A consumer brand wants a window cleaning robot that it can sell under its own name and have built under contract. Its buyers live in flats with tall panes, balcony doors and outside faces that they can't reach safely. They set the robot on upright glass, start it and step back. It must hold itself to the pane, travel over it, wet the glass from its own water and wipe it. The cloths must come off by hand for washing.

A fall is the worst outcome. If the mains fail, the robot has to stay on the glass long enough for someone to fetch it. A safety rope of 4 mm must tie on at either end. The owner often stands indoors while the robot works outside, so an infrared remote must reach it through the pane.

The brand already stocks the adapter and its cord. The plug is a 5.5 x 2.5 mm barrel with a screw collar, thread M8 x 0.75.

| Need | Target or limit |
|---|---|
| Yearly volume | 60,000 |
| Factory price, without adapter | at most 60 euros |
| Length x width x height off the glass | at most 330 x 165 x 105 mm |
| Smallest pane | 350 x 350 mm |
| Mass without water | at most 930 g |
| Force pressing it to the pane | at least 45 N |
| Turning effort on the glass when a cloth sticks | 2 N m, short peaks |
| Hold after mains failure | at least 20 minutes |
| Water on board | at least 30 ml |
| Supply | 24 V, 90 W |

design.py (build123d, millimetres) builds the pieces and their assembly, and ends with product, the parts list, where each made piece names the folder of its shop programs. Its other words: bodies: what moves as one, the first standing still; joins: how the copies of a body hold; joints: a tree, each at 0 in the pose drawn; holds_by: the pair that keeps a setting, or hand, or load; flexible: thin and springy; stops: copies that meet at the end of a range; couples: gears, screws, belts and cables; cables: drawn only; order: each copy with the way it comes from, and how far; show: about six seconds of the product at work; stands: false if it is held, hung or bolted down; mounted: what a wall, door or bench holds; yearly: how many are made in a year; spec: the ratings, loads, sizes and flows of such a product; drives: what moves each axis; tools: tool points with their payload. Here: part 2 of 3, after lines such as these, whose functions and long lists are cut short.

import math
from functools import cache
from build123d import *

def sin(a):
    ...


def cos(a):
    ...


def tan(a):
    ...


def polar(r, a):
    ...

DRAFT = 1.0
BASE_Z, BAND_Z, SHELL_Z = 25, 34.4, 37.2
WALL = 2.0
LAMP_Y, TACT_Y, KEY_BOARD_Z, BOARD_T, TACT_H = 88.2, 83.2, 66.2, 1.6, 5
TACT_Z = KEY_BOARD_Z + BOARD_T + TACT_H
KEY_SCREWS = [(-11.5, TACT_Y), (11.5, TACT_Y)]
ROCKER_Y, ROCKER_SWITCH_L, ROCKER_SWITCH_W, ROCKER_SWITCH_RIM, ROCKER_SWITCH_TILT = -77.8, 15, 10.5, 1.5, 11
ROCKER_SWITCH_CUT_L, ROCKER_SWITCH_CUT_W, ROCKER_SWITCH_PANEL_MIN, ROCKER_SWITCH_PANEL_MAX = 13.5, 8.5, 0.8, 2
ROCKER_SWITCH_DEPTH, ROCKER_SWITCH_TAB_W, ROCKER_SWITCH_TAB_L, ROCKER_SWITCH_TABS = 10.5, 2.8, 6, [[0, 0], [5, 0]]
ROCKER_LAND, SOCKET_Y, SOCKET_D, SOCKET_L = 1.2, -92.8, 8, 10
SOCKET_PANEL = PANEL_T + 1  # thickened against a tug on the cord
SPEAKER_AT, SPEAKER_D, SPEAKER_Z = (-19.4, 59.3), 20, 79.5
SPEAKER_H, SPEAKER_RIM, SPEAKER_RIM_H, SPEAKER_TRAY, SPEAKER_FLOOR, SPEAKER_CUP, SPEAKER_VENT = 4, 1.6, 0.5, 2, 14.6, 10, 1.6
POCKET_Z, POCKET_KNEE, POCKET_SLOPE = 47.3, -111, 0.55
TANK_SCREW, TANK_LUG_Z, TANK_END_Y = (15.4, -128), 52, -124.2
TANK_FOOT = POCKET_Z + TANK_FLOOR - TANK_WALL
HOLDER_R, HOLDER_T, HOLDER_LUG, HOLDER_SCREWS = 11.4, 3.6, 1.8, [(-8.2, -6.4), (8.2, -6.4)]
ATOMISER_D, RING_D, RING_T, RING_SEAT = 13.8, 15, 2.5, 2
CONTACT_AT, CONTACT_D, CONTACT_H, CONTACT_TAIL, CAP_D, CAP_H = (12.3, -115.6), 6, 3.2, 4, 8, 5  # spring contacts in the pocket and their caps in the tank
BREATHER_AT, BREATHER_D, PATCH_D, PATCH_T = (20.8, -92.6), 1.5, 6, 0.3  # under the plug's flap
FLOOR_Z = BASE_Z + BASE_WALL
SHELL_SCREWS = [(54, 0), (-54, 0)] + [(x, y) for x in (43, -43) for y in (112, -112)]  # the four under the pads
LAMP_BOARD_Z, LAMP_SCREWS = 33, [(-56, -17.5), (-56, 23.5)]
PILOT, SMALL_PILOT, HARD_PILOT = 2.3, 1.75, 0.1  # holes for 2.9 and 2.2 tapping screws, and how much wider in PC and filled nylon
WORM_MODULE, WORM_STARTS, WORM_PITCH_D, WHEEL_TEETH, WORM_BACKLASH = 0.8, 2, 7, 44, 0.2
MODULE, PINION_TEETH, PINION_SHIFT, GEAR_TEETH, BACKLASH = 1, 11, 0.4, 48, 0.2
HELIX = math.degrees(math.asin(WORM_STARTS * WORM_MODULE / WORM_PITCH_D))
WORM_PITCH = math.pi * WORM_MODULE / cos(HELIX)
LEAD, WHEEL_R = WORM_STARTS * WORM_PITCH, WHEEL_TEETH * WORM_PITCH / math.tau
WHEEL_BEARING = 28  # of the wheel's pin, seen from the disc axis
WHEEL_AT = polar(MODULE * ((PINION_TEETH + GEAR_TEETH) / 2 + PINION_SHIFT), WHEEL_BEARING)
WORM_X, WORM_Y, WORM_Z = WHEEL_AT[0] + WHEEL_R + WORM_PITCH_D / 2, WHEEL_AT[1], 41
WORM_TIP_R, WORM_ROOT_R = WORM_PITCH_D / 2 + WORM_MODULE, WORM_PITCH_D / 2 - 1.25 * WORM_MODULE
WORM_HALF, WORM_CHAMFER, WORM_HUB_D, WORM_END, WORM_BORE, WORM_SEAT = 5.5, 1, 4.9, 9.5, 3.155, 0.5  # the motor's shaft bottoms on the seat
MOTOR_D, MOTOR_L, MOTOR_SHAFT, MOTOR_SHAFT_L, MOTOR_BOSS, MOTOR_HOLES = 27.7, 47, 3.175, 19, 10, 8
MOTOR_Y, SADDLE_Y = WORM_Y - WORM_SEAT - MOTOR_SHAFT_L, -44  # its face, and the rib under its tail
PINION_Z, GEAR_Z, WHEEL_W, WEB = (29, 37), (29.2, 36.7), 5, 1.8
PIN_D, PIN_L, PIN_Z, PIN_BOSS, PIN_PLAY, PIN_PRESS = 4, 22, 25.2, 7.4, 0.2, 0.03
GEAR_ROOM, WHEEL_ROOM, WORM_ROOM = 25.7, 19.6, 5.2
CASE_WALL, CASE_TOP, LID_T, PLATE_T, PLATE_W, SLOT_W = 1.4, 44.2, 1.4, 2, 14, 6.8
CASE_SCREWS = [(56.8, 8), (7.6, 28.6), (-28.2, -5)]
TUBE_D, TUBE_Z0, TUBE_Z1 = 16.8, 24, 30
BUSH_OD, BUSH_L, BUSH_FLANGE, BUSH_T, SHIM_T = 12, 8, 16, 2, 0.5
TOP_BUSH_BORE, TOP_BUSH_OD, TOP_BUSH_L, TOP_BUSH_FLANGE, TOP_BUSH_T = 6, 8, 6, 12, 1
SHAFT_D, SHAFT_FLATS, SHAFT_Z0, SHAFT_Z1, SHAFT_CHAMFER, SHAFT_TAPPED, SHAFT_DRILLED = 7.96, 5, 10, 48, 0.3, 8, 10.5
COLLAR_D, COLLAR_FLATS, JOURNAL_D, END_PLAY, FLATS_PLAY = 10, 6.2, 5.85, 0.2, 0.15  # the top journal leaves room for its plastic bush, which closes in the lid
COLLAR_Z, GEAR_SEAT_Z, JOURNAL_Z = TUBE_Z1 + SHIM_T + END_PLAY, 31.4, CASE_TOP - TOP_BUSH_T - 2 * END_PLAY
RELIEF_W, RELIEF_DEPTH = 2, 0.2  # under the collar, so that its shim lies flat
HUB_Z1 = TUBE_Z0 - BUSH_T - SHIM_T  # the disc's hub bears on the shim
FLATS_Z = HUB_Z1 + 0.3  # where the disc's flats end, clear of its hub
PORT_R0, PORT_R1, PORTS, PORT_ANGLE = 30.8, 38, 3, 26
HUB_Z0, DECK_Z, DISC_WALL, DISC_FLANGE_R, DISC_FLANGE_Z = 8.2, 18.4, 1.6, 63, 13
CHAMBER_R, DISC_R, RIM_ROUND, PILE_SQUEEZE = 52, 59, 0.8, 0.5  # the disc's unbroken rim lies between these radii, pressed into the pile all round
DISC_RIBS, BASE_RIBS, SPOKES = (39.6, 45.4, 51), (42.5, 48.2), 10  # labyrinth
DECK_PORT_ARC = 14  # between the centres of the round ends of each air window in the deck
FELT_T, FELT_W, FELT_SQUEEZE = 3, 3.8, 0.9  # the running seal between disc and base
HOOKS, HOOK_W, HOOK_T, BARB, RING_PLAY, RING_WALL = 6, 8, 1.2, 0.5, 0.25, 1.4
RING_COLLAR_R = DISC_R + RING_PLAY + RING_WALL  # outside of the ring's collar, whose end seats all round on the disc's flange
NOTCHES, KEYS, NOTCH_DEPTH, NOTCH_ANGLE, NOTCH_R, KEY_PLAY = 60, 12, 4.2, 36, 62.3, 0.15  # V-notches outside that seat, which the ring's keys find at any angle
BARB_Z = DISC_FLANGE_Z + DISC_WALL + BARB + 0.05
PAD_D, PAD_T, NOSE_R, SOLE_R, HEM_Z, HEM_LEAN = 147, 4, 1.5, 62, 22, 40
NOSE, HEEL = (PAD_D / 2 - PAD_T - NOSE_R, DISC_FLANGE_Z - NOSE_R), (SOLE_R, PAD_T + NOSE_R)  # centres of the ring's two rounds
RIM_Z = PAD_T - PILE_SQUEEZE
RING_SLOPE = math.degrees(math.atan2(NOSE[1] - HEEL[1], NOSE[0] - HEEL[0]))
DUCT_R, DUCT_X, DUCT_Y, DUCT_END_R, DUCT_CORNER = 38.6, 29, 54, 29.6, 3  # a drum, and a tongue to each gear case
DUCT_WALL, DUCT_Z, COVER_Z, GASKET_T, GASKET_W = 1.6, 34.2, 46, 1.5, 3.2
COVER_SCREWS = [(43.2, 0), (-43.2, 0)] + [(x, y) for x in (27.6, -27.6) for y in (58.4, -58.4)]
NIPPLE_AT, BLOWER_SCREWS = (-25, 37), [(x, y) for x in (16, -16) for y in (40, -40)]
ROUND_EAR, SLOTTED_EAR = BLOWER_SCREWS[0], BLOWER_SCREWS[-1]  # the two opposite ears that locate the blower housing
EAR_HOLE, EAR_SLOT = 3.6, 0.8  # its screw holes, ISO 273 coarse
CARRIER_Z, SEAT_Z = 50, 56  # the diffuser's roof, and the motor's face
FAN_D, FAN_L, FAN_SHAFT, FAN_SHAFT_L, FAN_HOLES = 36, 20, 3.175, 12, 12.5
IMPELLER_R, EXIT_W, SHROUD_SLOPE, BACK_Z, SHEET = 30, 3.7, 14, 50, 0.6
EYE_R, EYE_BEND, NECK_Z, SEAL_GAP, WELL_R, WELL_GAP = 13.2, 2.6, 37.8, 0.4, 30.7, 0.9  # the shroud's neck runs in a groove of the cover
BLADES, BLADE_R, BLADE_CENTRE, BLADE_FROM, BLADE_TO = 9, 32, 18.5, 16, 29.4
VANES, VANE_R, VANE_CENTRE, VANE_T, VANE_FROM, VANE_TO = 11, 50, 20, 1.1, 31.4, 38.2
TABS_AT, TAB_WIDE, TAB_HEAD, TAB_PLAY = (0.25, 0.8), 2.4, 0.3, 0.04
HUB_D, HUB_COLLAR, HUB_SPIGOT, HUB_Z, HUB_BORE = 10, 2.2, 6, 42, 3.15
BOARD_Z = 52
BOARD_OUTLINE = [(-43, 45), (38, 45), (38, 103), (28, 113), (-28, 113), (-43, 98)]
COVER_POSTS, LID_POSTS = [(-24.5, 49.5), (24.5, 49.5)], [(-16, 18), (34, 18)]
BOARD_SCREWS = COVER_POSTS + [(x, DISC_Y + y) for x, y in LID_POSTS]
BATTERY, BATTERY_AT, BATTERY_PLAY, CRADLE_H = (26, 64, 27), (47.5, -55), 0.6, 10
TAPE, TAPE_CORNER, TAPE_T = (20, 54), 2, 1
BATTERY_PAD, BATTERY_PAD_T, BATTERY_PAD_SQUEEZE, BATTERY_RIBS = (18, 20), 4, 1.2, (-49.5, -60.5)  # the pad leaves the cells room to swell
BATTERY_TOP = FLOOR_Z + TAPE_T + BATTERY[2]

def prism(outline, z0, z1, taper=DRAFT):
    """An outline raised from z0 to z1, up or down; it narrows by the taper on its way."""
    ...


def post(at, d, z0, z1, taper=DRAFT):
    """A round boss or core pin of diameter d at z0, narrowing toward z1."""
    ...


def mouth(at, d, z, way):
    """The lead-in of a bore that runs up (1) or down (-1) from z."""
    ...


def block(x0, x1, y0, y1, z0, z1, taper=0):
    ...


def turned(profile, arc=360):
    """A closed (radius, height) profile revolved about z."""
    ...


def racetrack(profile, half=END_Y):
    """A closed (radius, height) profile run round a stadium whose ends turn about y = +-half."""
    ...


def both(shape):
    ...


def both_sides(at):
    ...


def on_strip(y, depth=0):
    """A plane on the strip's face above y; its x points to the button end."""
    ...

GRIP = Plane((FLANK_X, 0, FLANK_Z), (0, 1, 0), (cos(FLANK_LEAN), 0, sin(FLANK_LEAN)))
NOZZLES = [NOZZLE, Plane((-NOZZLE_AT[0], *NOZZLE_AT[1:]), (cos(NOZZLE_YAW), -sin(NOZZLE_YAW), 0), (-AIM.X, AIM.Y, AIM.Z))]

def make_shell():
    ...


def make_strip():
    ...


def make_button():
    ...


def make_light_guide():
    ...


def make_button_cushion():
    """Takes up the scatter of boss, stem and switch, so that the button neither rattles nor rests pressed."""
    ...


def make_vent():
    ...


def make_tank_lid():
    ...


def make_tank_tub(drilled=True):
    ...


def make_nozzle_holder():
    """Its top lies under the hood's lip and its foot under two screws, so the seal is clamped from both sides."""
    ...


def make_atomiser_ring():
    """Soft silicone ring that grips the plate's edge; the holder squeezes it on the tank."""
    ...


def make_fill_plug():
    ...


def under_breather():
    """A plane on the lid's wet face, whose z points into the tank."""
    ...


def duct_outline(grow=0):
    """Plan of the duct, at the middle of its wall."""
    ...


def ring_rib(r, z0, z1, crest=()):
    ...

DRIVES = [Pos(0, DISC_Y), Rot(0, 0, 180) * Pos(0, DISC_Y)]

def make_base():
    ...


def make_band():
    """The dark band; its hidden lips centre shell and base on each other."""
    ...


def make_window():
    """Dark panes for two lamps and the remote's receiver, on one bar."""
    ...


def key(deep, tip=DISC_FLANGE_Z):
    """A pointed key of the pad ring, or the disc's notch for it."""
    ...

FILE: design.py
def make_disc():
    """A dish with no opening in its wall. Its rim presses the cloth on the glass, so air reaches the chamber only through the pile; the pad ring lies outside it.
    Its deck carries the torque from hub to rim, and has a window between each two spokes, under the base's ports."""
    under, flange, foot, root = DECK_Z - DISC_WALL, DISC_FLANGE_Z + DISC_WALL, DISC_FLANGE_Z - NOTCH_DEPTH, DISC_FLANGE_Z + 0.5
    skirt, wall, trough = CHAMBER_R + DISC_WALL, DISC_R - DISC_WALL, RIM_Z + DISC_WALL
    with BuildPart() as teeth:
        add(turned([(RING_COLLAR_R + RING_PLAY + 0.1, foot), (NOTCH_R - 0.1, foot), (NOTCH_R, root), (RING_COLLAR_R + RING_PLAY, root)]))
        with PolarLocations(0, NOTCHES):
            add(key(NOTCH_DEPTH + 0.1, DISC_FLANGE_Z - KEY_PLAY), mode=Mode.SUBTRACT)
    with BuildSketch(Plane.XY.offset(under)) as windows:
        with PolarLocations(0, SPOKES, 180 / SPOKES):
            SlotArc(Edge.make_circle((PORT_R0 + PORT_R1) / 2, start_angle=-DECK_PORT_ARC / 2, end_angle=DECK_PORT_ARC / 2), PORT_R1 - PORT_R0)
    with BuildPart() as disc:
        add(turned([(0, under), (CHAMBER_R - 0.2, under, 0.4), (CHAMBER_R, RIM_Z, RIM_ROUND), (DISC_R - 0.15, RIM_Z, RIM_ROUND), (DISC_R, DISC_FLANGE_Z),
                    (DISC_FLANGE_R - 0.4, DISC_FLANGE_Z), (DISC_FLANGE_R, DISC_FLANGE_Z + 0.6), (DISC_FLANGE_R, flange),
                    (wall, flange, 0.8), (wall - 0.15, trough, 0.4), (skirt, trough, 0.4), (skirt - 0.2, DECK_Z, 0.8), (0, DECK_Z)]))
        extrude(windows.sketch, amount=DISC_WALL, mode=Mode.SUBTRACT)
        add(teeth.part)
        add([ring_rib(r, DECK_Z - 0.5, BASE_Z - 1.2) for r in DISC_RIBS])
        add(ring_rib(22, under, 10))
        add(turned([(0, HUB_Z0), (6.3, HUB_Z0), (6.5, under), (6.4, HUB_Z1), (0, HUB_Z1)]))
        spoke = block(5.5, CHAMBER_R + 0.5, -0.75, 0.75, under, PAD_T + 1.2, 0.7).split(Plane((6, 0, HUB_Z0 + 0.2), z_dir=(0.1, 0, 1)))
        with PolarLocations(0, SPOKES):
            add(spoke)
        add([*flats_socket(SHAFT_D, SHAFT_FLATS, HUB_Z1, SHAFT_Z0), post((0, 0), 3.3, HUB_Z0, SHAFT_Z0, 0)], mode=Mode.SUBTRACT)  # the screw clamps its floor on the shaft's end
    return disc.part


def flats_outline(d, across, play):
    with BuildSketch() as outline:
        Circle((d + play) / 2)
        Rectangle(across + play, 2 * d, mode=Mode.INTERSECT)
    return outline.sketch


def flats_socket(d, across, start, end):
    """The seat for a pair of the output shaft's flats, and its lead-in."""
    return [prism(flats_outline(d, across, FLATS_PLAY), start, end, 0), prism(flats_outline(d, across, FLATS_PLAY + 0.6), start, start + math.copysign(0.7, end - start), 30)]


def around(centre, r, *angles):
    return [(centre[0] + r * cos(a), centre[1] + r * sin(a)) for a in angles]


def ring_face(r, end=90):
    """The line over the ring's heel, cone and nose, r from their centres."""
    heel, nose = around(HEEL, r, -90, RING_SLOPE / 2 - 90, RING_SLOPE - 90), around(NOSE, r, RING_SLOPE - 90, 0, end)
    return [Edge.make_three_point_arc(*heel), Edge.make_line(heel[-1], nose[0]), Edge.make_three_point_arc(*nose)]


def over_hooks(profile, wide=HOOK_W):
    """A (radius, height) profile at each hook."""
    piece = turned(profile) & block(DISC_R, NOSE[0], -wide / 2, wide / 2, 0, HEM_Z, 0.7)
    return [Rot(0, 0, 360 * k / HOOKS) * piece for k in range(HOOKS)]


def make_pad_ring():
    """It stretches the cloth. Its collar slides over the disc's rim and seats on the flange all round; keys, hooks and their windows lie outside that seat."""
    bore, back = DISC_R + RING_PLAY, around(NOSE, NOSE_R, 90, 135, 180)
    arm, tip, gutter = DISC_FLANGE_R + RING_PLAY, DISC_FLANGE_R - BARB, HEEL[1]
    with BuildPart() as ring:
        with BuildSketch(Plane.XZ):
            with BuildLine():
                add(ring_face(NOSE_R))
                ThreePointArc(*back)
                Polyline(back[-1], (back[-1][0] - 0.05, back[-1][1] - 0.8), HEEL, (RING_COLLAR_R + 0.1, gutter), (RING_COLLAR_R, DISC_FLANGE_Z),
                         (bore + 0.3, DISC_FLANGE_Z), (bore, DISC_FLANGE_Z - 0.5), (bore + 0.1, PAD_T), (SOLE_R, PAD_T))
            make_face()
        revolve(axis=Axis.Z)
        band = turned([(RING_COLLAR_R - 0.5, gutter - 0.5), (NOTCH_R, gutter - 0.5), (NOTCH_R - 0.1, DISC_FLANGE_Z - 0.7), (RING_COLLAR_R - 0.5, DISC_FLANGE_Z - 0.7)])
        with PolarLocations(0, KEYS, 2 * 360 / NOTCHES):
            add(key(DISC_FLANGE_Z - gutter, DISC_FLANGE_Z - 2 * KEY_PLAY) & band)
        barb = [(arm + 0.3, BARB_Z + 2), (tip, BARB_Z + 0.3), (tip, BARB_Z), (arm, BARB_Z - (arm - tip))]  # 30 degrees on, 45 off, for washing the pad
        add(over_hooks([(arm + 0.1, gutter + 1), (arm + 0.1 + HOOK_T, gutter + 1.5), (arm + HOOK_T - 0.1, BARB_Z + 2), *barb]))
        add(over_hooks([(RING_COLLAR_R + 0.3, 0), (arm + 0.2, 0), (arm + 0.1, gutter + 2), (RING_COLLAR_R + 0.4, gutter + 2)], HOOK_W + 1), mode=Mode.SUBTRACT)  # windows under the barbs
    return ring.part


def hem_end(r, z=HEM_Z):
    """Where the hem, which leans inward from the ring's nose, reaches that height."""
    x, y = around(NOSE, r, HEM_LEAN)[0]
    return x - (z - y) * tan(HEM_LEAN), z


def make_pad():
    inner, outer = NOSE_R, NOSE_R + PAD_T
    with BuildPart() as pad:
        with BuildSketch(Plane.XZ):
            with BuildLine():
                add(ring_face(inner, HEM_LEAN) + ring_face(outer, HEM_LEAN))
                Polyline((SOLE_R, 0), (0, 0), (0, PAD_T), (SOLE_R, PAD_T))
                Polyline(*around(NOSE, inner, HEM_LEAN), hem_end(inner), hem_end(outer), *around(NOSE, outer, HEM_LEAN))
            make_face()
        revolve(axis=Axis.Z)
    return pad.part


def make_felt_seal():
    """An air-tight ring of soft closed-cell EPDM sponge, stuck in the disc's channel. The round crest of the base's rib runs on its PTFE face."""
    with BuildPart() as felt:
        with BuildSketch():
            Circle(BASE_RIBS[0] + FELT_W / 2)
            Circle(BASE_RIBS[0] - FELT_W / 2, mode=Mode.SUBTRACT)
        extrude(amount=FELT_T)
    return felt.part


# ---------------------------------------------------------------- disc drive, about its disc axis
def along_worm(y, dz=0):
    """A place on the worm's axis, or dz above it; its z points to the motor."""
    return Plane((WORM_X, y, WORM_Z + dz), (0, 0, 1), (0, -1, 0)).location


TROUGH_Y = WORM_Y + WORM_HALF + 1


def case_outline(grow=0):
    with BuildSketch() as outline:
        Circle(GEAR_ROOM + grow)
        with Locations(WHEEL_AT):
            Circle(WHEEL_ROOM + grow)
        with Locations((WORM_X + WORM_ROOM + grow, MOTOR_Y + PLATE_T - grow)):
            Rectangle(WHEEL_ROOM + grow, TROUGH_Y - MOTOR_Y - PLATE_T + 2 * grow, align=(Align.MAX, Align.MIN))
    return outline.sketch


def motor_plate_holes(reach=1):
    return [along_worm(MOTOR_Y, dz) * post((0, 0), d, reach, -PLATE_T - 0.3, 0) for d, dz in ((MOTOR_BOSS + 0.1, 0), (2.8, MOTOR_HOLES), (2.8, -MOTOR_HOLES))]


def motor_seat(reach=10):
    return block(WORM_X - MOTOR_D / 2 - 0.3, WORM_X + 15, MOTOR_Y - reach, MOTOR_Y, FLOOR_Z - 1, 56)

def driver_slot():
    """The way in for the driver of the motor's lower screw."""
    return block(WORM_X - SLOT_W / 2, WORM_X + SLOT_W / 2, TROUGH_Y - 1, TROUGH_Y + CASE_WALL + 1, CASE_TOP, FLOOR_Z + CASE_WALL + 1, DRAFT)


def make_gear_case():
    """It is filled with 2 g of grease before the lid goes on."""
    floor, high = FLOOR_Z + CASE_WALL, WORM_Z + MOTOR_HOLES + 3
    with BuildPart() as case:
        add(prism(case_outline(CASE_WALL), CASE_TOP, FLOOR_Z, 0.6))
        add([post(at, 6.2, CASE_TOP, FLOOR_Z, 0.6) for at in CASE_SCREWS])
        add([block(WORM_X - PLATE_W / 2, WORM_X + PLATE_W / 2, MOTOR_Y - 1, MOTOR_Y + PLATE_T, CASE_TOP, z, 0.6) for z in (FLOOR_Z, high)])  # the motor's plate
        add(prism(case_outline(), CASE_TOP, floor, 0.6), mode=Mode.SUBTRACT)
        add(motor_seat(), mode=Mode.SUBTRACT)
        add([post((0, 0), TUBE_D, FLOOR_Z, z, 0.6) for z in (TUBE_Z0, TUBE_Z1)])  # tube and boss reach through the base, and set the case in it
        add([post(WHEEL_AT, PIN_BOSS, FLOOR_Z, z, 0.6) for z in (TUBE_Z0, PINION_Z[0] - 0.1)])
        add([post((0, 0), BUSH_OD - 0.1, TUBE_Z0, TUBE_Z1, 0), mouth((0, 0), BUSH_OD - 0.1, TUBE_Z0, 1)], mode=Mode.SUBTRACT)
        add(post(WHEEL_AT, PIN_D - PIN_PRESS, PINION_Z[0], PIN_Z, 0), mode=Mode.SUBTRACT)  # a light press: the lid shuts the pin in, and bears its other end
        add([driver_slot(), *motor_plate_holes()], mode=Mode.SUBTRACT)
        middle = (FLOOR_Z + CASE_TOP) / 2
        add([post(at, PILOT + HARD_PILOT + 0.1, z, middle, 0.55) for at in CASE_SCREWS for z in (FLOOR_Z, CASE_TOP)], mode=Mode.SUBTRACT)
    return case.part


def blister(wall=0):
    """The lid's room for the top of the worm."""
    return block(WORM_X - 3.6 - wall, WORM_X + 3.6 + wall, WORM_Y - WORM_HALF - 0.8 - wall, TROUGH_Y - 0.2 + wall, CASE_TOP, WORM_Z + WORM_TIP_R + 0.6 + wall, 10)


def make_gear_lid():
    """It carries the top bush and the pin's upper end; at the button end its two posts carry the main board."""
    top = CASE_TOP + LID_T
    with BuildPart() as lid:
        with BuildSketch(Plane.XY.offset(CASE_TOP)):
            add(case_outline(CASE_WALL))
            with Locations(*CASE_SCREWS):
                Circle(3.3)
                Circle(1.6, mode=Mode.SUBTRACT)
            with Locations((WORM_X, MOTOR_Y + PLATE_T + 0.2)):  # round the motor, its plate and its upper screw
                Rectangle(PLATE_W + 0.4, 10, align=(Align.CENTER, Align.MAX), mode=Mode.SUBTRACT)
                Rectangle(5.4, 4.4, mode=Mode.SUBTRACT)
            with Locations((WORM_X, MOTOR_Y + 0.3)):
                Rectangle(MOTOR_D, 10, align=(Align.CENTER, Align.MAX), mode=Mode.SUBTRACT)
        extrude(amount=LID_T)
        spigot = turned([(GEAR_ROOM - 1.3, CASE_TOP), (GEAR_ROOM - 0.05, CASE_TOP), (GEAR_ROOM - 0.1, CASE_TOP - 1), (GEAR_ROOM - 0.5, CASE_TOP - 1.6), (GEAR_ROOM - 1.25, CASE_TOP - 1.6)])
        add(spigot - post(WHEEL_AT, 2 * WHEEL_ROOM + 1, 0, top, 0))
        add(block(WORM_X - SLOT_W / 2 + 0.15, WORM_X + SLOT_W / 2 - 0.15, TROUGH_Y, TROUGH_Y + CASE_WALL, CASE_TOP, FLOOR_Z + CASE_WALL + 1.2, DRAFT * 0.6))  # tongue that shuts the driver's slot
        add([blister(LID_T), post((0, 0), TOP_BUSH_OD + 3.6, top, CASE_TOP + TOP_BUSH_L - TOP_BUSH_T), post(WHEEL_AT, PIN_BOSS, top, PIN_Z + PIN_L + LID_T)])
        add([post(at, 4.8, top, BOARD_Z) for at in LID_POSTS])
        holes = [post((0, 0), TOP_BUSH_OD - 0.1, CASE_TOP, BOARD_Z, 0), post(WHEEL_AT, PIN_D + 0.05, CASE_TOP, PIN_Z + PIN_L + END_PLAY, 0), mouth(WHEEL_AT, PIN_D, CASE_TOP, 1)]
        add([blister(), *holes, *[post(at, SMALL_PILOT + HARD_PILOT, BOARD_Z, top, 0) for at in LID_POSTS]], mode=Mode.SUBTRACT)
    return lid.part


def worm_gap(r):
    """Half the width of the worm's groove at the radius r."""
    return WORM_PITCH / 4 + (r - WORM_PITCH_D / 2) * tan(20) / cos(HELIX)


def make_worm():
    """Two starts, right hand; z runs toward the motor from the middle of the mesh. The motor's two ball bearings carry it."""
    tip, root, c, bore = WORM_TIP_R, WORM_ROOT_R, WORM_CHAMFER, WORM_BORE / 2
    with BuildSketch(Plane.XZ) as section:
        Polygon(*[(r, s * worm_gap(r)) for r, s in ((root, -1), (tip + 0.1, -1), (tip + 0.1, 1), (root, 1))], align=None)
    turn = Solid.sweep(section.sketch.face(), Wire([Edge.make_helix(LEAD, LEAD, root)]), is_frenet=True)
    with BuildPart() as worm:
        add(turned([(0, -WORM_HALF), (tip - c, -WORM_HALF), (tip, c - WORM_HALF), (tip, WORM_HALF - c), (tip - c, WORM_HALF), (WORM_HUB_D / 2, WORM_HALF), (WORM_HUB_D / 2, WORM_END), (0, WORM_END)]))
        for k in range(-4, 3):
            add((Pos(0, 0, k * WORM_PITCH) * turn).split(Plane.XY.offset(WORM_HALF + 0.01), Keep.BOTTOM), mode=Mode.SUBTRACT)
        add(turned([(0, WORM_SEAT + 0.1 - 0.6 * bore), (bore, WORM_SEAT + 0.1), (bore, WORM_END - 0.3), (bore + 0.3, WORM_END), (0, WORM_END)]), mode=Mode.SUBTRACT)
    return worm.part


def teeth_outline(module, teeth, thinned, shift=0, helix=0):
    """Involute teeth of 20 degrees, with a tooth on +x."""
    pitch, pressure = module * teeth / 2 / cos(helix), math.degrees(math.atan(tan(20) / cos(helix)))
    base, root, tip = pitch * cos(pressure), pitch + (shift - 1.25) * module, pitch + (shift + 1) * module
    thick = (module * (math.pi / 2 + 2 * shift * tan(20)) - thinned) / cos(helix)
    involute = lambda r: math.degrees(math.sqrt((r / base) ** 2 - 1) - math.acos(base / r)) if r > base else 0
    half = lambda r: math.degrees(thick / 2 / pitch) + involute(pitch) - involute(r)
    step, start = 360 / teeth, max(base, root + 0.3 * module)
    up, down = ([polar(r, side * half(r)) for r in (start, (start + tip) / 2, tip)] for side in (-1, 1))
    across = polar(start, step - half(start))
    tooth = [Edge.make_three_point_arc(*up), Edge.make_line(up[2], down[2]), Edge.make_three_point_arc(*down), Edge.make_three_point_arc(down[0], polar(root, step / 2), across)]  # round roots
    return Face(Wire([edge.rotate(Axis.Z, k * step) for k in range(teeth) for edge in tooth]))


def make_worm_wheel(hobbed=True):
    """Wheel and pinion in one; the wheel's teeth slant with the worm's lead. A dished web joins it to the pinion and shrouds the pinion's teeth."""
    low, high, neck, rim = WORM_Z - WHEEL_W / 2, WORM_Z + WHEEL_W / 2, PINION_Z[1], WHEEL_R - 3
    shroud, bore, hub = MODULE * (PINION_TEETH / 2 + 1 + PINION_SHIFT) + 0.1, (PIN_D + PIN_PLAY) / 2, PIN_D / 2 + WEB
    twist = math.degrees(WHEEL_W * tan(HELIX) / WHEEL_R)
    with BuildPart() as wheel:
        if hobbed:
            section = Pos(0, 0, low) * Rot(0, 0, 180 / WHEEL_TEETH - twist / 2) * teeth_outline(WORM_MODULE, WHEEL_TEETH, WORM_BACKLASH, helix=HELIX)
            add(Solid.extrude_linear_with_rotation(section, (0, 0, low), (0, 0, WHEEL_W), twist))
        else:
            add(post((0, 0), 2 * (WHEEL_R + WORM_MODULE), low, high, 0))
        add(post((0, 0), 2 * rim, low, high, 0), mode=Mode.SUBTRACT)
        add(turned([(0, neck), (shroud, neck), (rim + 0.1, WORM_Z - 1), (rim + 0.1, WORM_Z + 1), (shroud - 0.4, neck + WEB + 0.1), (hub + 0.1, neck + WEB + 0.1), (hub, CASE_TOP - END_PLAY), (0, CASE_TOP - END_PLAY)]))
        add(prism(Rot(0, 0, WHEEL_BEARING + 180) * teeth_outline(MODULE, PINION_TEETH, BACKLASH / 2, PINION_SHIFT), *PINION_Z, 0))
        add([post((0, 0), 2 * bore, PINION_Z[0], CASE_TOP, 0), mouth((0, 0), 2 * bore, PINION_Z[0], 1)], mode=Mode.SUBTRACT)
    return wheel.part


def make_output_gear():
    rim, web = MODULE * GEAR_TEETH / 2 - 3.2, GEAR_SEAT_Z + 0.6
    with BuildPart() as gear:
        add(prism(Rot(0, 0, WHEEL_BEARING + 180 / GEAR_TEETH) * teeth_outline(MODULE, GEAR_TEETH, BACKLASH / 2) - Face(Wire.make_circle(rim)), *GEAR_Z, 0))
        add([post((0, 0), 2 * rim + 1, web, web + WEB, 0), post((0, 0), COLLAR_D + 4.6, web, JOURNAL_Z + END_PLAY), post((0, 0), COLLAR_D + 4.6, web, GEAR_SEAT_Z)])
        with PolarLocations(0, 6):
            add(block(COLLAR_D / 2 + 1, rim + 0.4, -0.6, 0.6, web + WEB, GEAR_Z[1] - 0.4, DRAFT))
        add(flats_socket(COLLAR_D, COLLAR_FLATS, GEAR_SEAT_Z, GEAR_Z[1]), mode=Mode.SUBTRACT)
        add([prism(flats_outline(COLLAR_D, COLLAR_FLATS, FLATS_PLAY), GEAR_Z[1], z, -0.55) for z in (GEAR_SEAT_Z, CASE_TOP)], mode=Mode.SUBTRACT)  # drawn from both ends
    return gear.part


def make_output_shaft():
    """Its collar lies between the two bushes, over a shim that spans the case's tube: a pull on the disc goes into the case, past the pressed bush."""
    low, collar, top, c = SHAFT_D / 2, COLLAR_D / 2, JOURNAL_D / 2, SHAFT_CHAMFER
    relief = [(low, COLLAR_Z - RELIEF_W), (low - RELIEF_DEPTH, COLLAR_Z - RELIEF_W), (low - RELIEF_DEPTH, COLLAR_Z)]
    with BuildPart() as shaft:
        add(turned([(0, SHAFT_Z0), (low - c, SHAFT_Z0), (low, SHAFT_Z0 + c), *relief, (collar, COLLAR_Z), (collar, JOURNAL_Z - c), (collar - c, JOURNAL_Z), (top, JOURNAL_Z),
                    (top, SHAFT_Z1 - c), (top - c, SHAFT_Z1), (0, SHAFT_Z1)]))
        for across, z0, z1 in ((SHAFT_FLATS, SHAFT_Z0, FLATS_Z), (COLLAR_FLATS, GEAR_SEAT_Z, JOURNAL_Z)):  # flats for the disc and the gear
            add(both(block(across / 2, collar + 1, -collar, collar, z0, z1)), mode=Mode.SUBTRACT)
        add(Pos(0, 0, SHAFT_Z0) * turned([(0, 0), (1.5, 0), (1.5, SHAFT_TAPPED), (1.25, SHAFT_TAPPED), (1.25, SHAFT_DRILLED), (0, SHAFT_DRILLED + 0.75)]), mode=Mode.SUBTRACT)  # M3
    return shaft.part


# ---------------------------------------------------------------- duct and blower
def shroud_z(r):
    """Height of the shroud's inner face."""
    return BACK_Z - EXIT_W - (IMPELLER_R - r) * tan(SHROUD_SLOPE)


SHROUD_DROP = SHEET / cos(SHROUD_SLOPE)
SLEEVE_R, SPOUT_R, GROOVE_Z = EYE_R + SHEET + SEAL_GAP, EYE_R - SEAL_GAP, NECK_Z - 0.8


def well_z(r):
    return shroud_z(r) - SHROUD_DROP - WELL_GAP


def blower_well():
    """The impeller's room, down to the floor of the groove in which its neck runs."""
    return turned([(0, GROOVE_Z), (SLEEVE_R, GROOVE_Z), (SLEEVE_R + 0.04, well_z(SLEEVE_R), 1.6), (WELL_R, well_z(WELL_R)), (WELL_R, COVER_Z), (0, COVER_Z)])


def well_outside(wall=DUCT_WALL):
    return turned([(0, GROOVE_Z - wall), (SLEEVE_R + wall, GROOVE_Z - wall), (SLEEVE_R + wall + 0.1, well_z(SLEEVE_R + wall) - wall),
                   (WELL_R + wall, well_z(WELL_R + wall) - wall), (WELL_R + wall, COVER_Z), (0, COVER_Z)])


def cover_form(depth=0):
    return prism(duct_outline(DUCT_WALL / 2 - depth), DUCT_Z, COVER_Z - depth, 0.7)


@cache
def make_duct_cover():
    """Its top is the diffuser's floor; its inlet spout stands inside the shroud's neck, and its sleeve outside."""
    bore, foot, lip = SPOUT_R - 1.2, GROOVE_Z - DUCT_WALL, NECK_Z + 2
    with BuildPart() as cover:
        add(cover_form())
        with BuildSketch(Plane.XY.offset(DUCT_Z)):
            add(duct_outline(2))
            with Locations(*COVER_SCREWS):
                Circle(3.6)
                Circle(1.6, mode=Mode.SUBTRACT)
        extrude(amount=DUCT_WALL)
        add(cover_form(DUCT_WALL), mode=Mode.SUBTRACT)
        add(well_outside())
        add(blower_well(), mode=Mode.SUBTRACT)
        add(turned([(0, GROOVE_Z), (SPOUT_R, GROOVE_Z), (SPOUT_R - 0.04, lip - 0.4), (SPOUT_R - 0.3, lip), (0, lip)]))
        add(turned([(0, foot), (bore + 1.5, foot), (bore + 0.4, foot + 0.4), (bore + 0.05, foot + 1.5), (bore, lip), (0, lip)]), mode=Mode.SUBTRACT)
        add([post(at, 5.8, COVER_Z - 0.5, z) for at in BLOWER_SCREWS for z in (CARRIER_Z, COVER_Z - 4.2)])
        add([post(at, 4.8, COVER_Z - 0.5, BOARD_Z) for at in COVER_POSTS])
        add(post(NIPPLE_AT, 3.4, COVER_Z - 0.5, COVER_Z + 6))  # for the pressure tube
        holes = [post(at, PILOT + 0.06, CARRIER_Z, COVER_Z - 3, 0.55) for at in BLOWER_SCREWS] + [post(at, SMALL_PILOT, BOARD_Z, COVER_Z, 0) for at in COVER_POSTS]
        add([*holes, post(NIPPLE_AT, 1.4, COVER_Z - 2, COVER_Z + 7, 0)], mode=Mode.SUBTRACT)
    return cover.part


def make_duct_gasket():
    with BuildPart() as gasket:
        with BuildSketch():
            add(duct_outline(GASKET_W / 2))
            add(duct_outline(-GASKET_W / 2), mode=Mode.SUBTRACT)
        extrude(amount=GASKET_T)
    return gasket.part


def arc_angle(r, radius=BLADE_R, centre=BLADE_CENTRE):
    """Where on its own arc a blade or vane crosses the radius r."""
    return math.degrees(math.acos((r * r - centre**2 - radius**2) / (2 * centre * radius)))


def carrier_form(wall=0):
    """The blower housing's cone, wall above its underside."""
    return turned([(0, CARRIER_Z), (WELL_R + wall, CARRIER_Z), (WELL_R + wall - 0.1, CARRIER_Z + 1.4 + wall), (FAN_D / 2 - 1 + wall, SEAT_Z - DUCT_WALL + wall), (0, SEAT_Z - DUCT_WALL + wall)])


def make_blower_housing():
    """Carries the motor and roofs the diffuser, whose vanes open from 10 to 22 degrees and turn the swirl into pressure.
    Two ears cap the cover's bosses: a round collar places it, and one slotted toward that keeps it from turning. The other two lie flat on theirs."""
    first, last, tips = arc_angle(VANE_FROM, VANE_R, VANE_CENTRE), arc_angle(VANE_TO, VANE_R, VANE_CENTRE), COVER_Z + 0.1
    section = [(VANE_R - VANE_T / 2, CARRIER_Z), (VANE_R - VANE_T / 2 + 0.07, tips), (VANE_R + VANE_T / 2 - 0.07, tips), (VANE_R + VANE_T / 2, CARRIER_Z)]
    vane = Pos(VANE_CENTRE, 0) * Rot(0, 0, -first) * turned(section, first - last)
    collar = turned([(0, CARRIER_Z), (4.2, CARRIER_Z), (4.15, CARRIER_Z - 1.5), (0, CARRIER_Z - 1.5)])
    bore = [(0, CARRIER_Z), (2.88, CARRIER_Z), (2.9, CARRIER_Z - 1), (3.25, CARRIER_Z - 1.5), (0, CARRIER_Z - 1.5)]
    diagonal = Rot(0, 0, -math.degrees(math.atan2(*ROUND_EAR)))
    with BuildPart() as housing:
        with BuildSketch(Plane.XY.offset(CARRIER_Z)):
            Circle(DUCT_R + 0.6)
            with Locations(*BLOWER_SCREWS):
                Circle(4.2)
                Circle(EAR_HOLE / 2, mode=Mode.SUBTRACT)
        extrude(amount=DUCT_WALL)
        add(carrier_form(DUCT_WALL))
        add([carrier_form(), post((0, 0), 10.1, SEAT_Z - 2, SEAT_Z + 1, 0), *[post(polar(FAN_HOLES, a), 2.8, SEAT_Z - 2, SEAT_Z + 1, 0) for a in (0, 120, 240)]], mode=Mode.SUBTRACT)
        with PolarLocations(0, VANES):
            add(vane)
        add(Pos(*ROUND_EAR) * (collar - turned(bore)))
        add(Pos(*SLOTTED_EAR) * diagonal * (collar - racetrack(bore, EAR_SLOT / 2)))
    return housing.part


def blade_radius(angle):
    return math.hypot(BLADE_CENTRE + BLADE_R * cos(angle), BLADE_R * sin(angle))


def tab_angles():
    return [arc_angle(BLADE_FROM) + share * (arc_angle(BLADE_TO) - arc_angle(BLADE_FROM)) for share in TABS_AT]


def blade_band(a0, a1, z0, z1, thick=SHEET):
    return Pos(BLADE_CENTRE, 0) * Rot(0, 0, min(a0, a1)) * turned([(BLADE_R - thick / 2, z0), (BLADE_R + thick / 2, z0), (BLADE_R + thick / 2, z1), (BLADE_R - thick / 2, z1)], abs(a1 - a0))


def over_shroud(lift=0):
    return turned([*[(r, shroud_z(r) + lift) for r in (EYE_R, 40)], (40, 70), (EYE_R, 70)])


TAB_HALF = math.degrees(TAB_WIDE / 2 / BLADE_R)


def make_impeller_blade(staked=True):
    """Curved backward to 35 degrees for a turn about +z. Two tabs go through each plate and are upset; unstaked, they stand twice as far out."""
    head = TAB_HEAD if staked else 2 * TAB_HEAD
    with BuildPart() as blade:
        add(blade_band(arc_angle(BLADE_FROM), arc_angle(BLADE_TO), NECK_Z, BACK_Z) & over_shroud())
        for a in tab_angles():
            add(blade_band(a - TAB_HALF, a + TAB_HALF, NECK_Z, BACK_Z + SHEET + head) & over_shroud(-SHROUD_DROP - head))
            if staked:
                add(blade_band(a - TAB_HALF, a + TAB_HALF, BACK_Z + SHEET, BACK_Z + SHEET + head, 2 * SHEET))
                add(blade_band(a - TAB_HALF, a + TAB_HALF, NECK_Z, BACK_Z, 2 * SHEET) & (over_shroud(-SHROUD_DROP - head) - over_shroud(-SHROUD_DROP)))
    return blade.part


def tab_slots():
    """Corners of the slots that both plates have for the blades' tabs."""
    half = SHEET / 2 + TAB_PLAY
    places = [Rot(0, 0, 360 * k / BLADES) * Pos(BLADE_CENTRE, 0) * Rot(0, 0, a) for k in range(BLADES) for a in tab_angles()]
    return [[tuple((place * Pos(BLADE_R + dr, s * (TAB_WIDE / 2 + TAB_PLAY))).position)[:2] for dr, s in ((-half, -1), (half, -1), (half, 1), (-half, 1))] for place in places]


def slot_punches():
    return [prism(Face(Wire.make_polygon(corners)), 40, 60, 0) for corners in tab_slots()]


def make_impeller_shroud():
    outer = EYE_R + SHEET
    with BuildPart() as shroud:
        add(turned([(EYE_R, NECK_Z), (EYE_R, shroud_z(EYE_R), EYE_BEND), (IMPELLER_R, shroud_z(IMPELLER_R)), (IMPELLER_R, shroud_z(IMPELLER_R) - SHROUD_DROP),
                    (outer, shroud_z(outer) - SHROUD_DROP, EYE_BEND - SHEET), (outer, NECK_Z)]))
        add(slot_punches(), mode=Mode.SUBTRACT)
    return shroud.part


def make_impeller_plate():
    """The rim beyond the blades is stock for balancing."""
    with BuildPart() as plate:
        add(post((0, 0), 2 * IMPELLER_R, BACK_Z, BACK_Z + SHEET, 0))
        add([post((0, 0), HUB_SPIGOT + 0.01, 40, 60, 0), *slot_punches()], mode=Mode.SUBTRACT)
    return plate.part


def make_impeller_hub(staked=True):
    """Its spigot is spun over the plate. The motor's shaft bottoms in its bore, which sets the running gaps."""
    bore, spigot, plate, seat = HUB_BORE / 2, HUB_SPIGOT / 2, BACK_Z + SHEET, SEAT_Z - FAN_SHAFT_L + 0.1
    top = plate + (0.8 if staked else 1.4)
    end = [(spigot + 0.7, plate), (spigot + 0.7, top)] if staked else [(spigot, top)]
    with BuildPart() as hub:
        add(turned([(0, HUB_Z), (spigot, HUB_Z), (HUB_D / 2, BACK_Z - HUB_COLLAR), (HUB_D / 2, BACK_Z), (spigot, BACK_Z), (spigot, plate), *end,
                    (bore + 0.3, top), (bore, top - 0.3), (bore, seat), (0, seat - 0.6 * bore)]))
    return hub.part


# ---------------------------------------------------------------- boards, battery tape and pad
KEY_BOARD = [(-7, 61), (14.5, 61), (14.5, 95.5), (-14.5, 95.5), (-14.5, 73), (-7, 73)]
LAMP_BOARD = [(-63.4, -20.5), (-52, -20.5), (-52, -6.2), (-59.9, -6.2), (-59.9, 6.2), (-52, 6.2), (-52, 37), (-63.4, 37)]


def bare_board(outline, screws):
    with BuildPart() as board:
        with BuildSketch():
            fillet(Polygon(*outline, align=None).vertices(), 1)
            with Locations(*screws):
                Circle(1.2, mode=Mode.SUBTRACT)
        extrude(amount=BOARD_T)
    return board.part


def make_main_board():
    return bare_board(BOARD_OUTLINE, BOARD_SCREWS)


def make_button_board():
    return bare_board(KEY_BOARD, KEY_SCREWS)


def make_lamp_board():
    return bare_board(LAMP_BOARD, LAMP_SCREWS)


def foam_patch(size, thick):
    with BuildPart() as patch:
        with BuildSketch():
            RectangleRounded(*size, TAPE_CORNER)
        extrude(amount=thick)
    return patch.part


def make_battery_tape():
    return foam_patch(TAPE, TAPE_T)


def make_battery_pad():
    return foam_patch(BATTERY_PAD, BATTERY_PAD_T)


# ---------------------------------------------------------------- bought parts
def make_screw(d, length, head, high, point):
    """Pan head with a cross recess; a tapping screw has a point."""
    with BuildPart() as screw:
        add(turned([(0, -length), (d * (0.1 if point else 0.38), -length), (d / 2, -length + d * (0.8 if point else 0.12)), (d / 2, 0), (head / 2, 0), (head / 2, high * 0.5), (head * 0.33, high), (0, high)]))
        with PolarLocations(0, 2, 0, 180):
            add(block(-head * 0.26, head * 0.26, -d * 0.11, d * 0.11, high * 0.4, high), mode=Mode.SUBTRACT)
    return screw.part


def make_washer(bore, outer, thick):
    return turned([(bore / 2, 0), (outer / 2, 0), (outer / 2, thick), (bore / 2, thick)])


def make_bush():
    r, low, c = 4, BUSH_T - BUSH_L, 0.4
    return turned([(r + c, low), (BUSH_OD / 2 - c, low), (BUSH_OD / 2, low + c), (BUSH_OD / 2, 0), (BUSH_FLANGE / 2, 0), (BUSH_FLANGE / 2, BUSH_T), (r + c, BUSH_T), (r, BUSH_T - c), (r, low + c)])


def make_top_bush():
    r, outer, low = TOP_BUSH_BORE / 2, TOP_BUSH_OD / 2, TOP_BUSH_T - TOP_BUSH_L
    return turned([(r, low), (outer - 0.3, low), (outer, low + 0.5), (outer, 0), (TOP_BUSH_FLANGE / 2, 0), (TOP_BUSH_FLANGE / 2, TOP_BUSH_T), (r + 0.3, TOP_BUSH_T), (r, TOP_BUSH_T - 0.3)])


def make_drive_motor():
    r, cap = MOTOR_D / 2, 5.5 - MOTOR_L
    with BuildPart() as motor:
        add(turned([(0, -MOTOR_L - 2.5), (MOTOR_BOSS / 2, -MOTOR_L - 2.5), (MOTOR_BOSS / 2, -MOTOR_L), (r - 0.5, -MOTOR_L), (r - 0.5, cap), (r, cap), (r, -0.6), (r - 0.6, 0),
                    (MOTOR_BOSS / 2, 0), (MOTOR_BOSS / 2, 1.7), (MOTOR_BOSS / 2 - 0.3, 2), (0, 2)]))
        add([block(-1.4, 1.4, y - 0.2, y + 0.2, -MOTOR_L - 2.6, -MOTOR_L) for y in (9, -9)])  # terminals
        add([post((0, 0), MOTOR_SHAFT + 0.04, 2, -MOTOR_L - 3, 0), *[post((x, 0), 2.5, 0, -5, 0) for x in (MOTOR_HOLES, -MOTOR_HOLES)]], mode=Mode.SUBTRACT)
    return motor.part


def make_shaft(d, z0, z1, c=0.2):
    return turned([(0, z0), (d / 2 - c, z0), (d / 2, z0 + c), (d / 2, z1 - c), (d / 2 - c, z1), (0, z1)])


def make_blower_motor():
    """Flat brushless motor with two ball bearings and its commutation board; the shaft points to +z, and its back end lies open for the press's anvil."""
    r = FAN_D / 2
    with BuildPart() as motor:
        add(turned([(0, -FAN_L), (6, -FAN_L), (6, 2 - FAN_L), (r - 3, 2 - FAN_L), (r - 2, 3 - FAN_L), (r - 2, -5), (r, -5), (r, 0), (5, 0), (5, 1.7), (4.7, 2), (0, 2)]))
        add(block(-6, 6, -r - 4, -r + 3, -7, -1.5))  # its 4-pin socket
        add([post((0, 0), FAN_SHAFT + 0.04, 2, -FAN_L, 0), *[post(polar(FAN_HOLES, a), 2.5, 0, -4.5, 0) for a in (0, 120, 240)]], mode=Mode.SUBTRACT)
    return motor.part


def make_battery():
    with BuildPart() as pack:
        Box(*BATTERY, align=(Align.CENTER, Align.CENTER, Align.MIN))
        fillet(pack.edges().filter_by(Axis.Y), 3)
    return pack.part


def make_speaker_basket():
    a, b, g = SPEAKER_D / 2 - SPEAKER_RIM - 0.8, SPEAKER_FLOOR / 2, -SPEAKER_RIM_H
    with BuildPart() as basket:
        with BuildSketch(Plane.XZ):  # 0.5 mm sheet, pressed to a tray with a flat rim
            with BuildLine():
                Polyline((0, -SPEAKER_TRAY), (b, -SPEAKER_TRAY), (a, g), (SPEAKER_D / 2, g), (SPEAKER_D / 2, g - 0.5), (a + 0.5, g - 0.5), (b + 0.4, -SPEAKER_TRAY - 0.5), (0, -SPEAKER_TRAY - 0.5), close=True)
            make_face()
        revolve(axis=Axis.Z)
        with PolarLocations((SPEAKER_CUP + SPEAKER_FLOOR) / 4, 6):
            Cylinder(SPEAKER_VENT / 2, 100, mode=Mode.SUBTRACT)
        with Locations((0, 0, -SPEAKER_H)):
            Cylinder(SPEAKER_CUP / 2, SPEAKER_H - SPEAKER_TRAY, align=(Align.CENTER, Align.CENTER, Align.MIN))  # the magnet in its cup
        fillet(basket.edges().group_by(Axis.Z)[0], 0.5)
    return basket.part


def make_speaker_cone():
    a, g, c = SPEAKER_D / 2 - SPEAKER_RIM, -SPEAKER_RIM_H, SPEAKER_CUP * 0.36
    roll, low = 0.07 * SPEAKER_D, -SPEAKER_TRAY + 0.6
    with BuildPart() as cone:
        with BuildSketch(Plane.XZ):  # rim, roll, cone and dome: one curve drawn twice, 0.25 mm apart
            with BuildLine():
                for up in (0, 0.25):
                    Line((a - 0.02, g + up), (a - 0.8, g + up))
                    ThreePointArc((a - 0.8, g + up), (a - 0.8 - roll / 2, g + up + 0.1 * roll), (a - 0.8 - roll, g + up))
                    Line((a - 0.8 - roll, g + up), (c, low + up))
                    ThreePointArc((c, low + up), (c / 2, low + up + 0.19 * c), (0, low + up + 0.25 * c))
                Line((a - 0.02, g), (a - 0.02, g + 0.25))
                Line((0, low + 0.25 * c), (0, low + 0.25 * c + 0.25))
            make_face()
        revolve(axis=Axis.Z)
    return cone.part


def make_speaker_gasket():
    with BuildPart() as gasket:
        Cylinder(SPEAKER_D / 2, SPEAKER_RIM_H, align=(Align.CENTER, Align.CENTER, Align.MAX))
        Cylinder(SPEAKER_D / 2 - SPEAKER_RIM, SPEAKER_RIM_H, align=(Align.CENTER, Align.CENTER, Align.MAX), mode=Mode.SUBTRACT)
    return gasket.part


def make_speaker_terminals():
    wide = (SPEAKER_FLOOR - SPEAKER_CUP) / 2 - 0.6
    with BuildPart() as terminals:
        with Locations((0, -(SPEAKER_FLOOR + SPEAKER_CUP) / 4, -SPEAKER_TRAY - 0.5)):
            Box(SPEAKER_CUP * 0.38, wide, 0.6, align=(Align.CENTER, Align.CENTER, Align.MAX))
        with Locations((-SPEAKER_CUP * 0.1, -(SPEAKER_FLOOR + SPEAKER_CUP) / 4, -SPEAKER_TRAY - 1.1), (SPEAKER_CUP * 0.1, -(SPEAKER_FLOOR + SPEAKER_CUP) / 4, -SPEAKER_TRAY - 1.1)):
            Cylinder(min(wide, SPEAKER_CUP * 0.2) * 0.4, 0.2, align=(Align.CENTER, Align.CENTER, Align.MAX))  # solder
    return terminals.part

def make_rocker_switch_housing():
    with BuildPart() as housing:
        with Locations((0, 0, ROCKER_SWITCH_RIM / 2)):
            Box(ROCKER_SWITCH_L, ROCKER_SWITCH_W, ROCKER_SWITCH_RIM)
        fillet(housing.edges().filter_by(Axis.Z), 1)
        chamfer(housing.faces().sort_by(Axis.Z)[-1].edges(), 0.5)
        with Locations((0, 0, -ROCKER_SWITCH_DEPTH / 2)):
            Box(ROCKER_SWITCH_CUT_L - 0.3, ROCKER_SWITCH_CUT_W - 0.3, ROCKER_SWITCH_DEPTH)
        with BuildSketch(Plane.XZ):  # snap wedges at both ends; their slopes take every panel thickness
            end = ROCKER_SWITCH_CUT_L / 2 - 0.2
            Polygon((end, -ROCKER_SWITCH_PANEL_MIN), (end + 0.75, -ROCKER_SWITCH_PANEL_MAX - 0.4), (end, -ROCKER_SWITCH_DEPTH * 0.65), align=None)
            mirror(about=Plane.YZ)
        extrude(amount=ROCKER_SWITCH_CUT_W * 0.22, both=True)
        with Locations((0, 0, -2.5 - ROCKER_SWITCH_L / 10)):  # well for the rocker
            Box(ROCKER_SWITCH_CUT_L - 2.3, ROCKER_SWITCH_CUT_W - 1.7, ROCKER_SWITCH_L, align=(Align.CENTER, Align.CENTER, Align.MIN), mode=Mode.SUBTRACT)
        with Locations(Location((0, 0, ROCKER_SWITCH_RIM / 2), (90, 0, 0))):
            Cylinder(0.65, ROCKER_SWITCH_CUT_W - 0.8, mode=Mode.SUBTRACT)  # the rocker's pivots snap in here
        with Locations(*[(x, y, -ROCKER_SWITCH_DEPTH - ROCKER_SWITCH_TAB_L / 2) for x, y in ROCKER_SWITCH_TABS]):
            Box(0.8, ROCKER_SWITCH_TAB_W, ROCKER_SWITCH_TAB_L)
        with Locations(*[Location((x, y, -ROCKER_SWITCH_DEPTH - ROCKER_SWITCH_TAB_L * 0.6), (0, 90, 0)) for x, y in ROCKER_SWITCH_TABS]):
            Cylinder(ROCKER_SWITCH_TAB_W / 7, 2, mode=Mode.SUBTRACT)
    return housing.part


def make_rocker_switch_rocker():
    r, slope = ROCKER_SWITCH_CUT_L / 2 - 1.3, math.tan(math.radians(ROCKER_SWITCH_TILT))
    top = ROCKER_SWITCH_RIM / 2 + 0.3  # height of the V's bottom above the pivot
    with BuildPart() as level:
        with BuildSketch(Plane.XZ):
            Circle(r)
            Polygon((0, top), (r, top + r * slope), (r, -2), (-r, -2), (-r, top + r * slope), align=None, mode=Mode.INTERSECT)
        extrude(amount=ROCKER_SWITCH_CUT_W / 2 - 1, both=True)
        with Locations(Location((0, 0, 0), (90, 0, 0))):
            Cylinder(0.6, ROCKER_SWITCH_CUT_W - 0.9)
        with BuildSketch(Plane(Location((0.55 * r, 0, top + 0.55 * r * slope), (0, -ROCKER_SWITCH_TILT, 0)))):
            Rectangle(r * 0.4, 0.6)  # I: on
        extrude(amount=-0.2, mode=Mode.SUBTRACT)
        with BuildSketch(Plane(Location((-0.55 * r, 0, top + 0.55 * r * slope), (0, ROCKER_SWITCH_TILT, 0)))):
            Circle(r * 0.2)  # O: off
            Circle(r * 0.2 - 0.5, mode=Mode.SUBTRACT)
        extrude(amount=-0.2, mode=Mode.SUBTRACT)
    with BuildPart() as rocker:
        with Locations(Location((0, 0, ROCKER_SWITCH_RIM / 2), (0, -ROCKER_SWITCH_TILT, 0))):
            add(level.part)
    return rocker.part


def make_socket():
    """Takes a 5.5 x 2.5 barrel plug, whose collar screws on the M8 x 0.75 thread; its flange lies behind the panel."""
    with BuildPart() as socket:
        add(turned([(0, -7), (3.5, -7), (3.5, -2), (5.2, -2), (5.2, 0), (SOCKET_D / 2, 0), (SOCKET_D / 2, SOCKET_L - 0.4), (SOCKET_D / 2 - 0.4, SOCKET_L), (2.85, SOCKET_L), (2.85, 0.5), (1.25, 0.5), (1.25, 7), (0.6, 7.8), (0, 7.8)]))
        add([block(x - 0.2, x + 0.2, -1.2, 1.2, -11, -7) for x in (-2.2, 2.2)])
    return socket.part


def make_socket_nut():
    with BuildPart() as nut:
        add(turned([(0, 0), (7, 0), (7, 0.8), (5.8, 1.3), (0, 1.3)]))
        with BuildSketch(Plane.XY.offset(1.3)):
            RegularPolygon(5, 6, major_radius=False, rotation=15)
        extrude(amount=2.2)
        add(post((0, 0), SOCKET_D, 0, 4, 0), mode=Mode.SUBTRACT)
    return nut.part


def make_tact_body():
    with BuildPart() as body:
        add([block(-3, 3, -3, 3, 0, 3.5), *[block(-4.5, 4.5, y - 0.35, y + 0.35, 0, 0.3) for y in (2.25, -2.25)]])
        add(post((0, 0), 3.6, 2.45, 4, 0), mode=Mode.SUBTRACT)
    return body.part


def make_contact_socket():
    """Its flange is bonded under the pocket's floor; its nose lifts the two spring pins clear of spilt water."""
    r, top = CONTACT_D / 2, WALL + CONTACT_H
    return turned([(0, -CONTACT_TAIL), (r, -CONTACT_TAIL), (r, -1), (r + 1.5, -1), (r + 1.5, 0), (r, 0), (r, top - 0.8), (r - 0.8, top), (0, top)])


def make_contact_cap():
    """Centre and ring contact lie in its roof, so it mates at any angle."""
    bore, roof = CONTACT_D / 2 + 0.2, POCKET_Z + CONTACT_H - TANK_FOOT
    return turned([(bore + 0.4, 0), (CAP_D / 2, 0), (CAP_D / 2, CAP_H), (0, CAP_H), (0, roof), (bore, roof), (bore, 0.6)])


# ---------------------------------------------------------------- places
FLIP = Rot(180, 0, 0)
MOTORS = [drive * along_worm(MOTOR_Y) * Rot(0, 180, 0) for drive in DRIVES]
WHEELS = [drive * Pos(*WHEEL_AT) for drive in DRIVES]
FAN = Pos(0, 0, SEAT_Z) * FLIP
SPEAKER = Pos(*SPEAKER_AT, SPEAKER_Z) * Rot(0, 0, 180)
ROCKER = on_strip(ROCKER_Y).location
SOCKET = on_strip(SOCKET_Y).location
TACT = Pos(0, TACT_Y, KEY_BOARD_Z + BOARD_T)

if __name__ == "__main__":
    long_screw, short_screw, small_screw = make_screw(2.9, 9.5, 5.5, 2.4, True), make_screw(2.9, 8, 5.5, 2.4, True), make_screw(2.2, 6.5, 4.2, 1.8, True)
    motor_screw, disc_screw = make_screw(2.5, 5, 5, 2.1, False), make_screw(3, 8, 5.6, 2.4, False)
    vent, holder, ring, atomiser, contact, cap = make_vent(), make_nozzle_holder(), make_atomiser_ring(), make_washer(0.02, ATOMISER_D, 0.65), make_contact_socket(), make_contact_cap()
    case, lid, worm, wheel, gear, shaft = make_gear_case(), make_gear_lid(), make_worm(), make_worm_wheel(), make_output_gear(), make_output_shaft()
    bush, top_bush, pin, blade = make_bush(), make_top_bush(), make_shaft(PIN_D, 0, PIN_L, 0.4), make_impeller_blade()
    motor, motor_shaft = make_drive_motor(), make_shaft(MOTOR_SHAFT, -MOTOR_L - 2.5, MOTOR_SHAFT_L)
    disc, pad_ring, pad, felt, shim, washer = make_disc(), make_pad_ring(), make_pad(), make_felt_seal(), make_washer(8, 14, SHIM_T), make_washer(3.2, 7, 0.5)
    assembly = Compound(children=[
        Pos() * make_base(),  # Base-1
        Pos() * make_band(),  # Band-1
        Pos() * make_shell(),  # Shell-1
        Pos() * make_strip(),  # Strip-1
        *[Rot(0, 0, a) * GRIP.location * vent for a in (0, 180)],  # Vent
        Pos() * make_button(),  # Start button-1
        Pos() * make_light_guide(),  # Light guide-1
        Pos(0, 0, KEY_BOARD_Z) * make_button_board(),  # Button board-1
        TACT * make_tact_body(),  # Start switch-1
        TACT * make_shaft(3.5, 2.7, TACT_H),  # Start switch plunger-1
        Pos(0, TACT_Y, TACT_Z) * make_button_cushion(),  # Button cushion-1
        *[Pos(*at, KEY_BOARD_Z) * FLIP * small_screw for at in KEY_SCREWS],  # Button board screw
        SPEAKER * make_speaker_basket(),  # Speaker-1
        SPEAKER * make_speaker_cone(),  # Speaker cone-1
        SPEAKER * make_speaker_gasket(),  # Speaker gasket-1
        SPEAKER * make_speaker_terminals(),  # Speaker terminals-1
        ROCKER * make_rocker_switch_housing(),  # Power switch-1
        ROCKER * make_rocker_switch_rocker(),  # Power switch rocker-1
        SOCKET * Pos(0, 0, -SOCKET_PANEL) * make_socket(),  # Power socket-1
        SOCKET * make_socket_nut(),  # Socket nut-1
        *[Pos(*at, SHELL_Z - 2) * FLIP * long_screw for at in SHELL_SCREWS],  # Shell screw
        Pos() * make_tank_lid(),  # Tank lid-1
        Pos() * make_tank_tub(),  # Tank tub-1
        Pos() * make_fill_plug(),  # Fill plug-1
        under_breather().location * make_shaft(PATCH_D, 0, PATCH_T, 0.05),  # Vent patch-1
        *[nozzle.location * holder for nozzle in NOZZLES],  # Nozzle holder
        *[nozzle.offset(-HOLDER_T).location * ring for nozzle in NOZZLES],  # Atomiser ring
        *[nozzle.offset(0.8 - HOLDER_T).location * atomiser for nozzle in NOZZLES],  # Atomiser
        *[nozzle.location * Pos(*at, HOLDER_LUG - HOLDER_T) * small_screw for nozzle in NOZZLES for at in HOLDER_SCREWS],  # Nozzle screw
        *[Pos(*at, POCKET_Z - WALL) * contact for at in both_sides(CONTACT_AT)],  # Contact socket
        *[Pos(*at, TANK_FOOT) * cap for at in both_sides(CONTACT_AT)],  # Contact cap
        *[Pos(*at, TANK_LUG_Z) * small_screw for at in both_sides(TANK_SCREW)],  # Tank screw
        Pos() * make_window(),  # Window-1
        Pos(0, 0, LAMP_BOARD_Z) * make_lamp_board(),  # Lamp board-1
        *[Pos(*at, LAMP_BOARD_Z + BOARD_T) * small_screw for at in LAMP_SCREWS],  # Lamp board screw
        *[drive * case for drive in DRIVES],  # Gear case
        *[drive * lid for drive in DRIVES],  # Gear lid
        *[drive * Pos(0, 0, TUBE_Z0) * FLIP * bush for drive in DRIVES],  # Bush
        *[drive * Pos(0, 0, CASE_TOP) * FLIP * top_bush for drive in DRIVES],  # Top bush
        *[place * motor for place in MOTORS],  # Drive motor
        *[place * motor_shaft for place in MOTORS],  # Drive motor shaft
        *[drive * along_worm(MOTOR_Y + PLATE_T + (CASE_TOP - WORM_Z - dz) * tan(0.6), dz) * FLIP * motor_screw for drive in DRIVES for dz in (MOTOR_HOLES, -MOTOR_HOLES)],  # Motor screw
        *[drive * along_worm(WORM_Y) * worm for drive in DRIVES],  # Worm
        *[place * Pos(0, 0, PIN_Z) * pin for place in WHEELS],  # Wheel pin
        *[place * wheel for place in WHEELS],  # Worm wheel
        *[drive * gear for drive in DRIVES],  # Output gear
        *[drive * shaft for drive in DRIVES],  # Output shaft
        *[drive * Pos(*at, CASE_TOP + LID_T) * short_screw for drive in DRIVES for at in CASE_SCREWS],  # Lid screw
        *[drive * Pos(*at, BASE_Z) * FLIP * short_screw for drive in DRIVES for at in CASE_SCREWS],  # Case screw
        *[drive * Pos(0, 0, z) * shim for z in (HUB_Z1, TUBE_Z1) for drive in DRIVES],  # Thrust washer
        *[drive * disc for drive in DRIVES],  # Disc
        *[drive * Pos(0, 0, DECK_Z) * felt for drive in DRIVES],  # Felt seal
        *[drive * Pos(0, 0, HUB_Z0 - 0.5) * washer for drive in DRIVES],  # Disc washer
        *[drive * Pos(0, 0, HUB_Z0 - 0.5) * FLIP * disc_screw for drive in DRIVES],  # Disc screw
        *[drive * pad_ring for drive in DRIVES],  # Pad ring
        *[drive * pad for drive in DRIVES],  # Pad
        Pos() * make_duct_cover(),  # Duct cover-1
        Pos(0, 0, DUCT_Z - GASKET_T) * make_duct_gasket(),  # Duct gasket-1
        *[Pos(*at, DUCT_Z + DUCT_WALL) * short_screw for at in COVER_SCREWS],  # Cover screw
        Pos() * make_blower_housing(),  # Blower housing-1
        *[Pos(*at, CARRIER_Z + DUCT_WALL) * short_screw for at in BLOWER_SCREWS],  # Blower screw
        FAN * make_blower_motor(),  # Blower motor-1
        FAN * make_shaft(FAN_SHAFT, -FAN_L, FAN_SHAFT_L),  # Blower motor shaft-1
        *[Pos(*polar(FAN_HOLES, a), SEAT_Z - DUCT_WALL) * FLIP * motor_screw for a in (0, 120, 240)],  # Blower motor screw
        Pos() * make_impeller_hub(),  # Impeller hub-1
        Pos() * make_impeller_plate(),  # Impeller plate-1
        Pos() * make_impeller_shroud(),  # Impeller shroud-1
        *[Rot(0, 0, 360 * k / BLADES) * blade for k in range(BLADES)],  # Impeller blade
        Pos(*BATTERY_AT, FLOOR_Z) * make_battery_tape(),  # Battery tape-1
        Pos(*BATTERY_AT, FLOOR_Z + TAPE_T) * make_battery(),  # Battery-1
        Pos(*BATTERY_AT, BATTERY_TOP) * make_battery_pad(),  # Battery pad-1
        Pos(0, 0, BOARD_Z) * make_main_board(),  # Main board-1
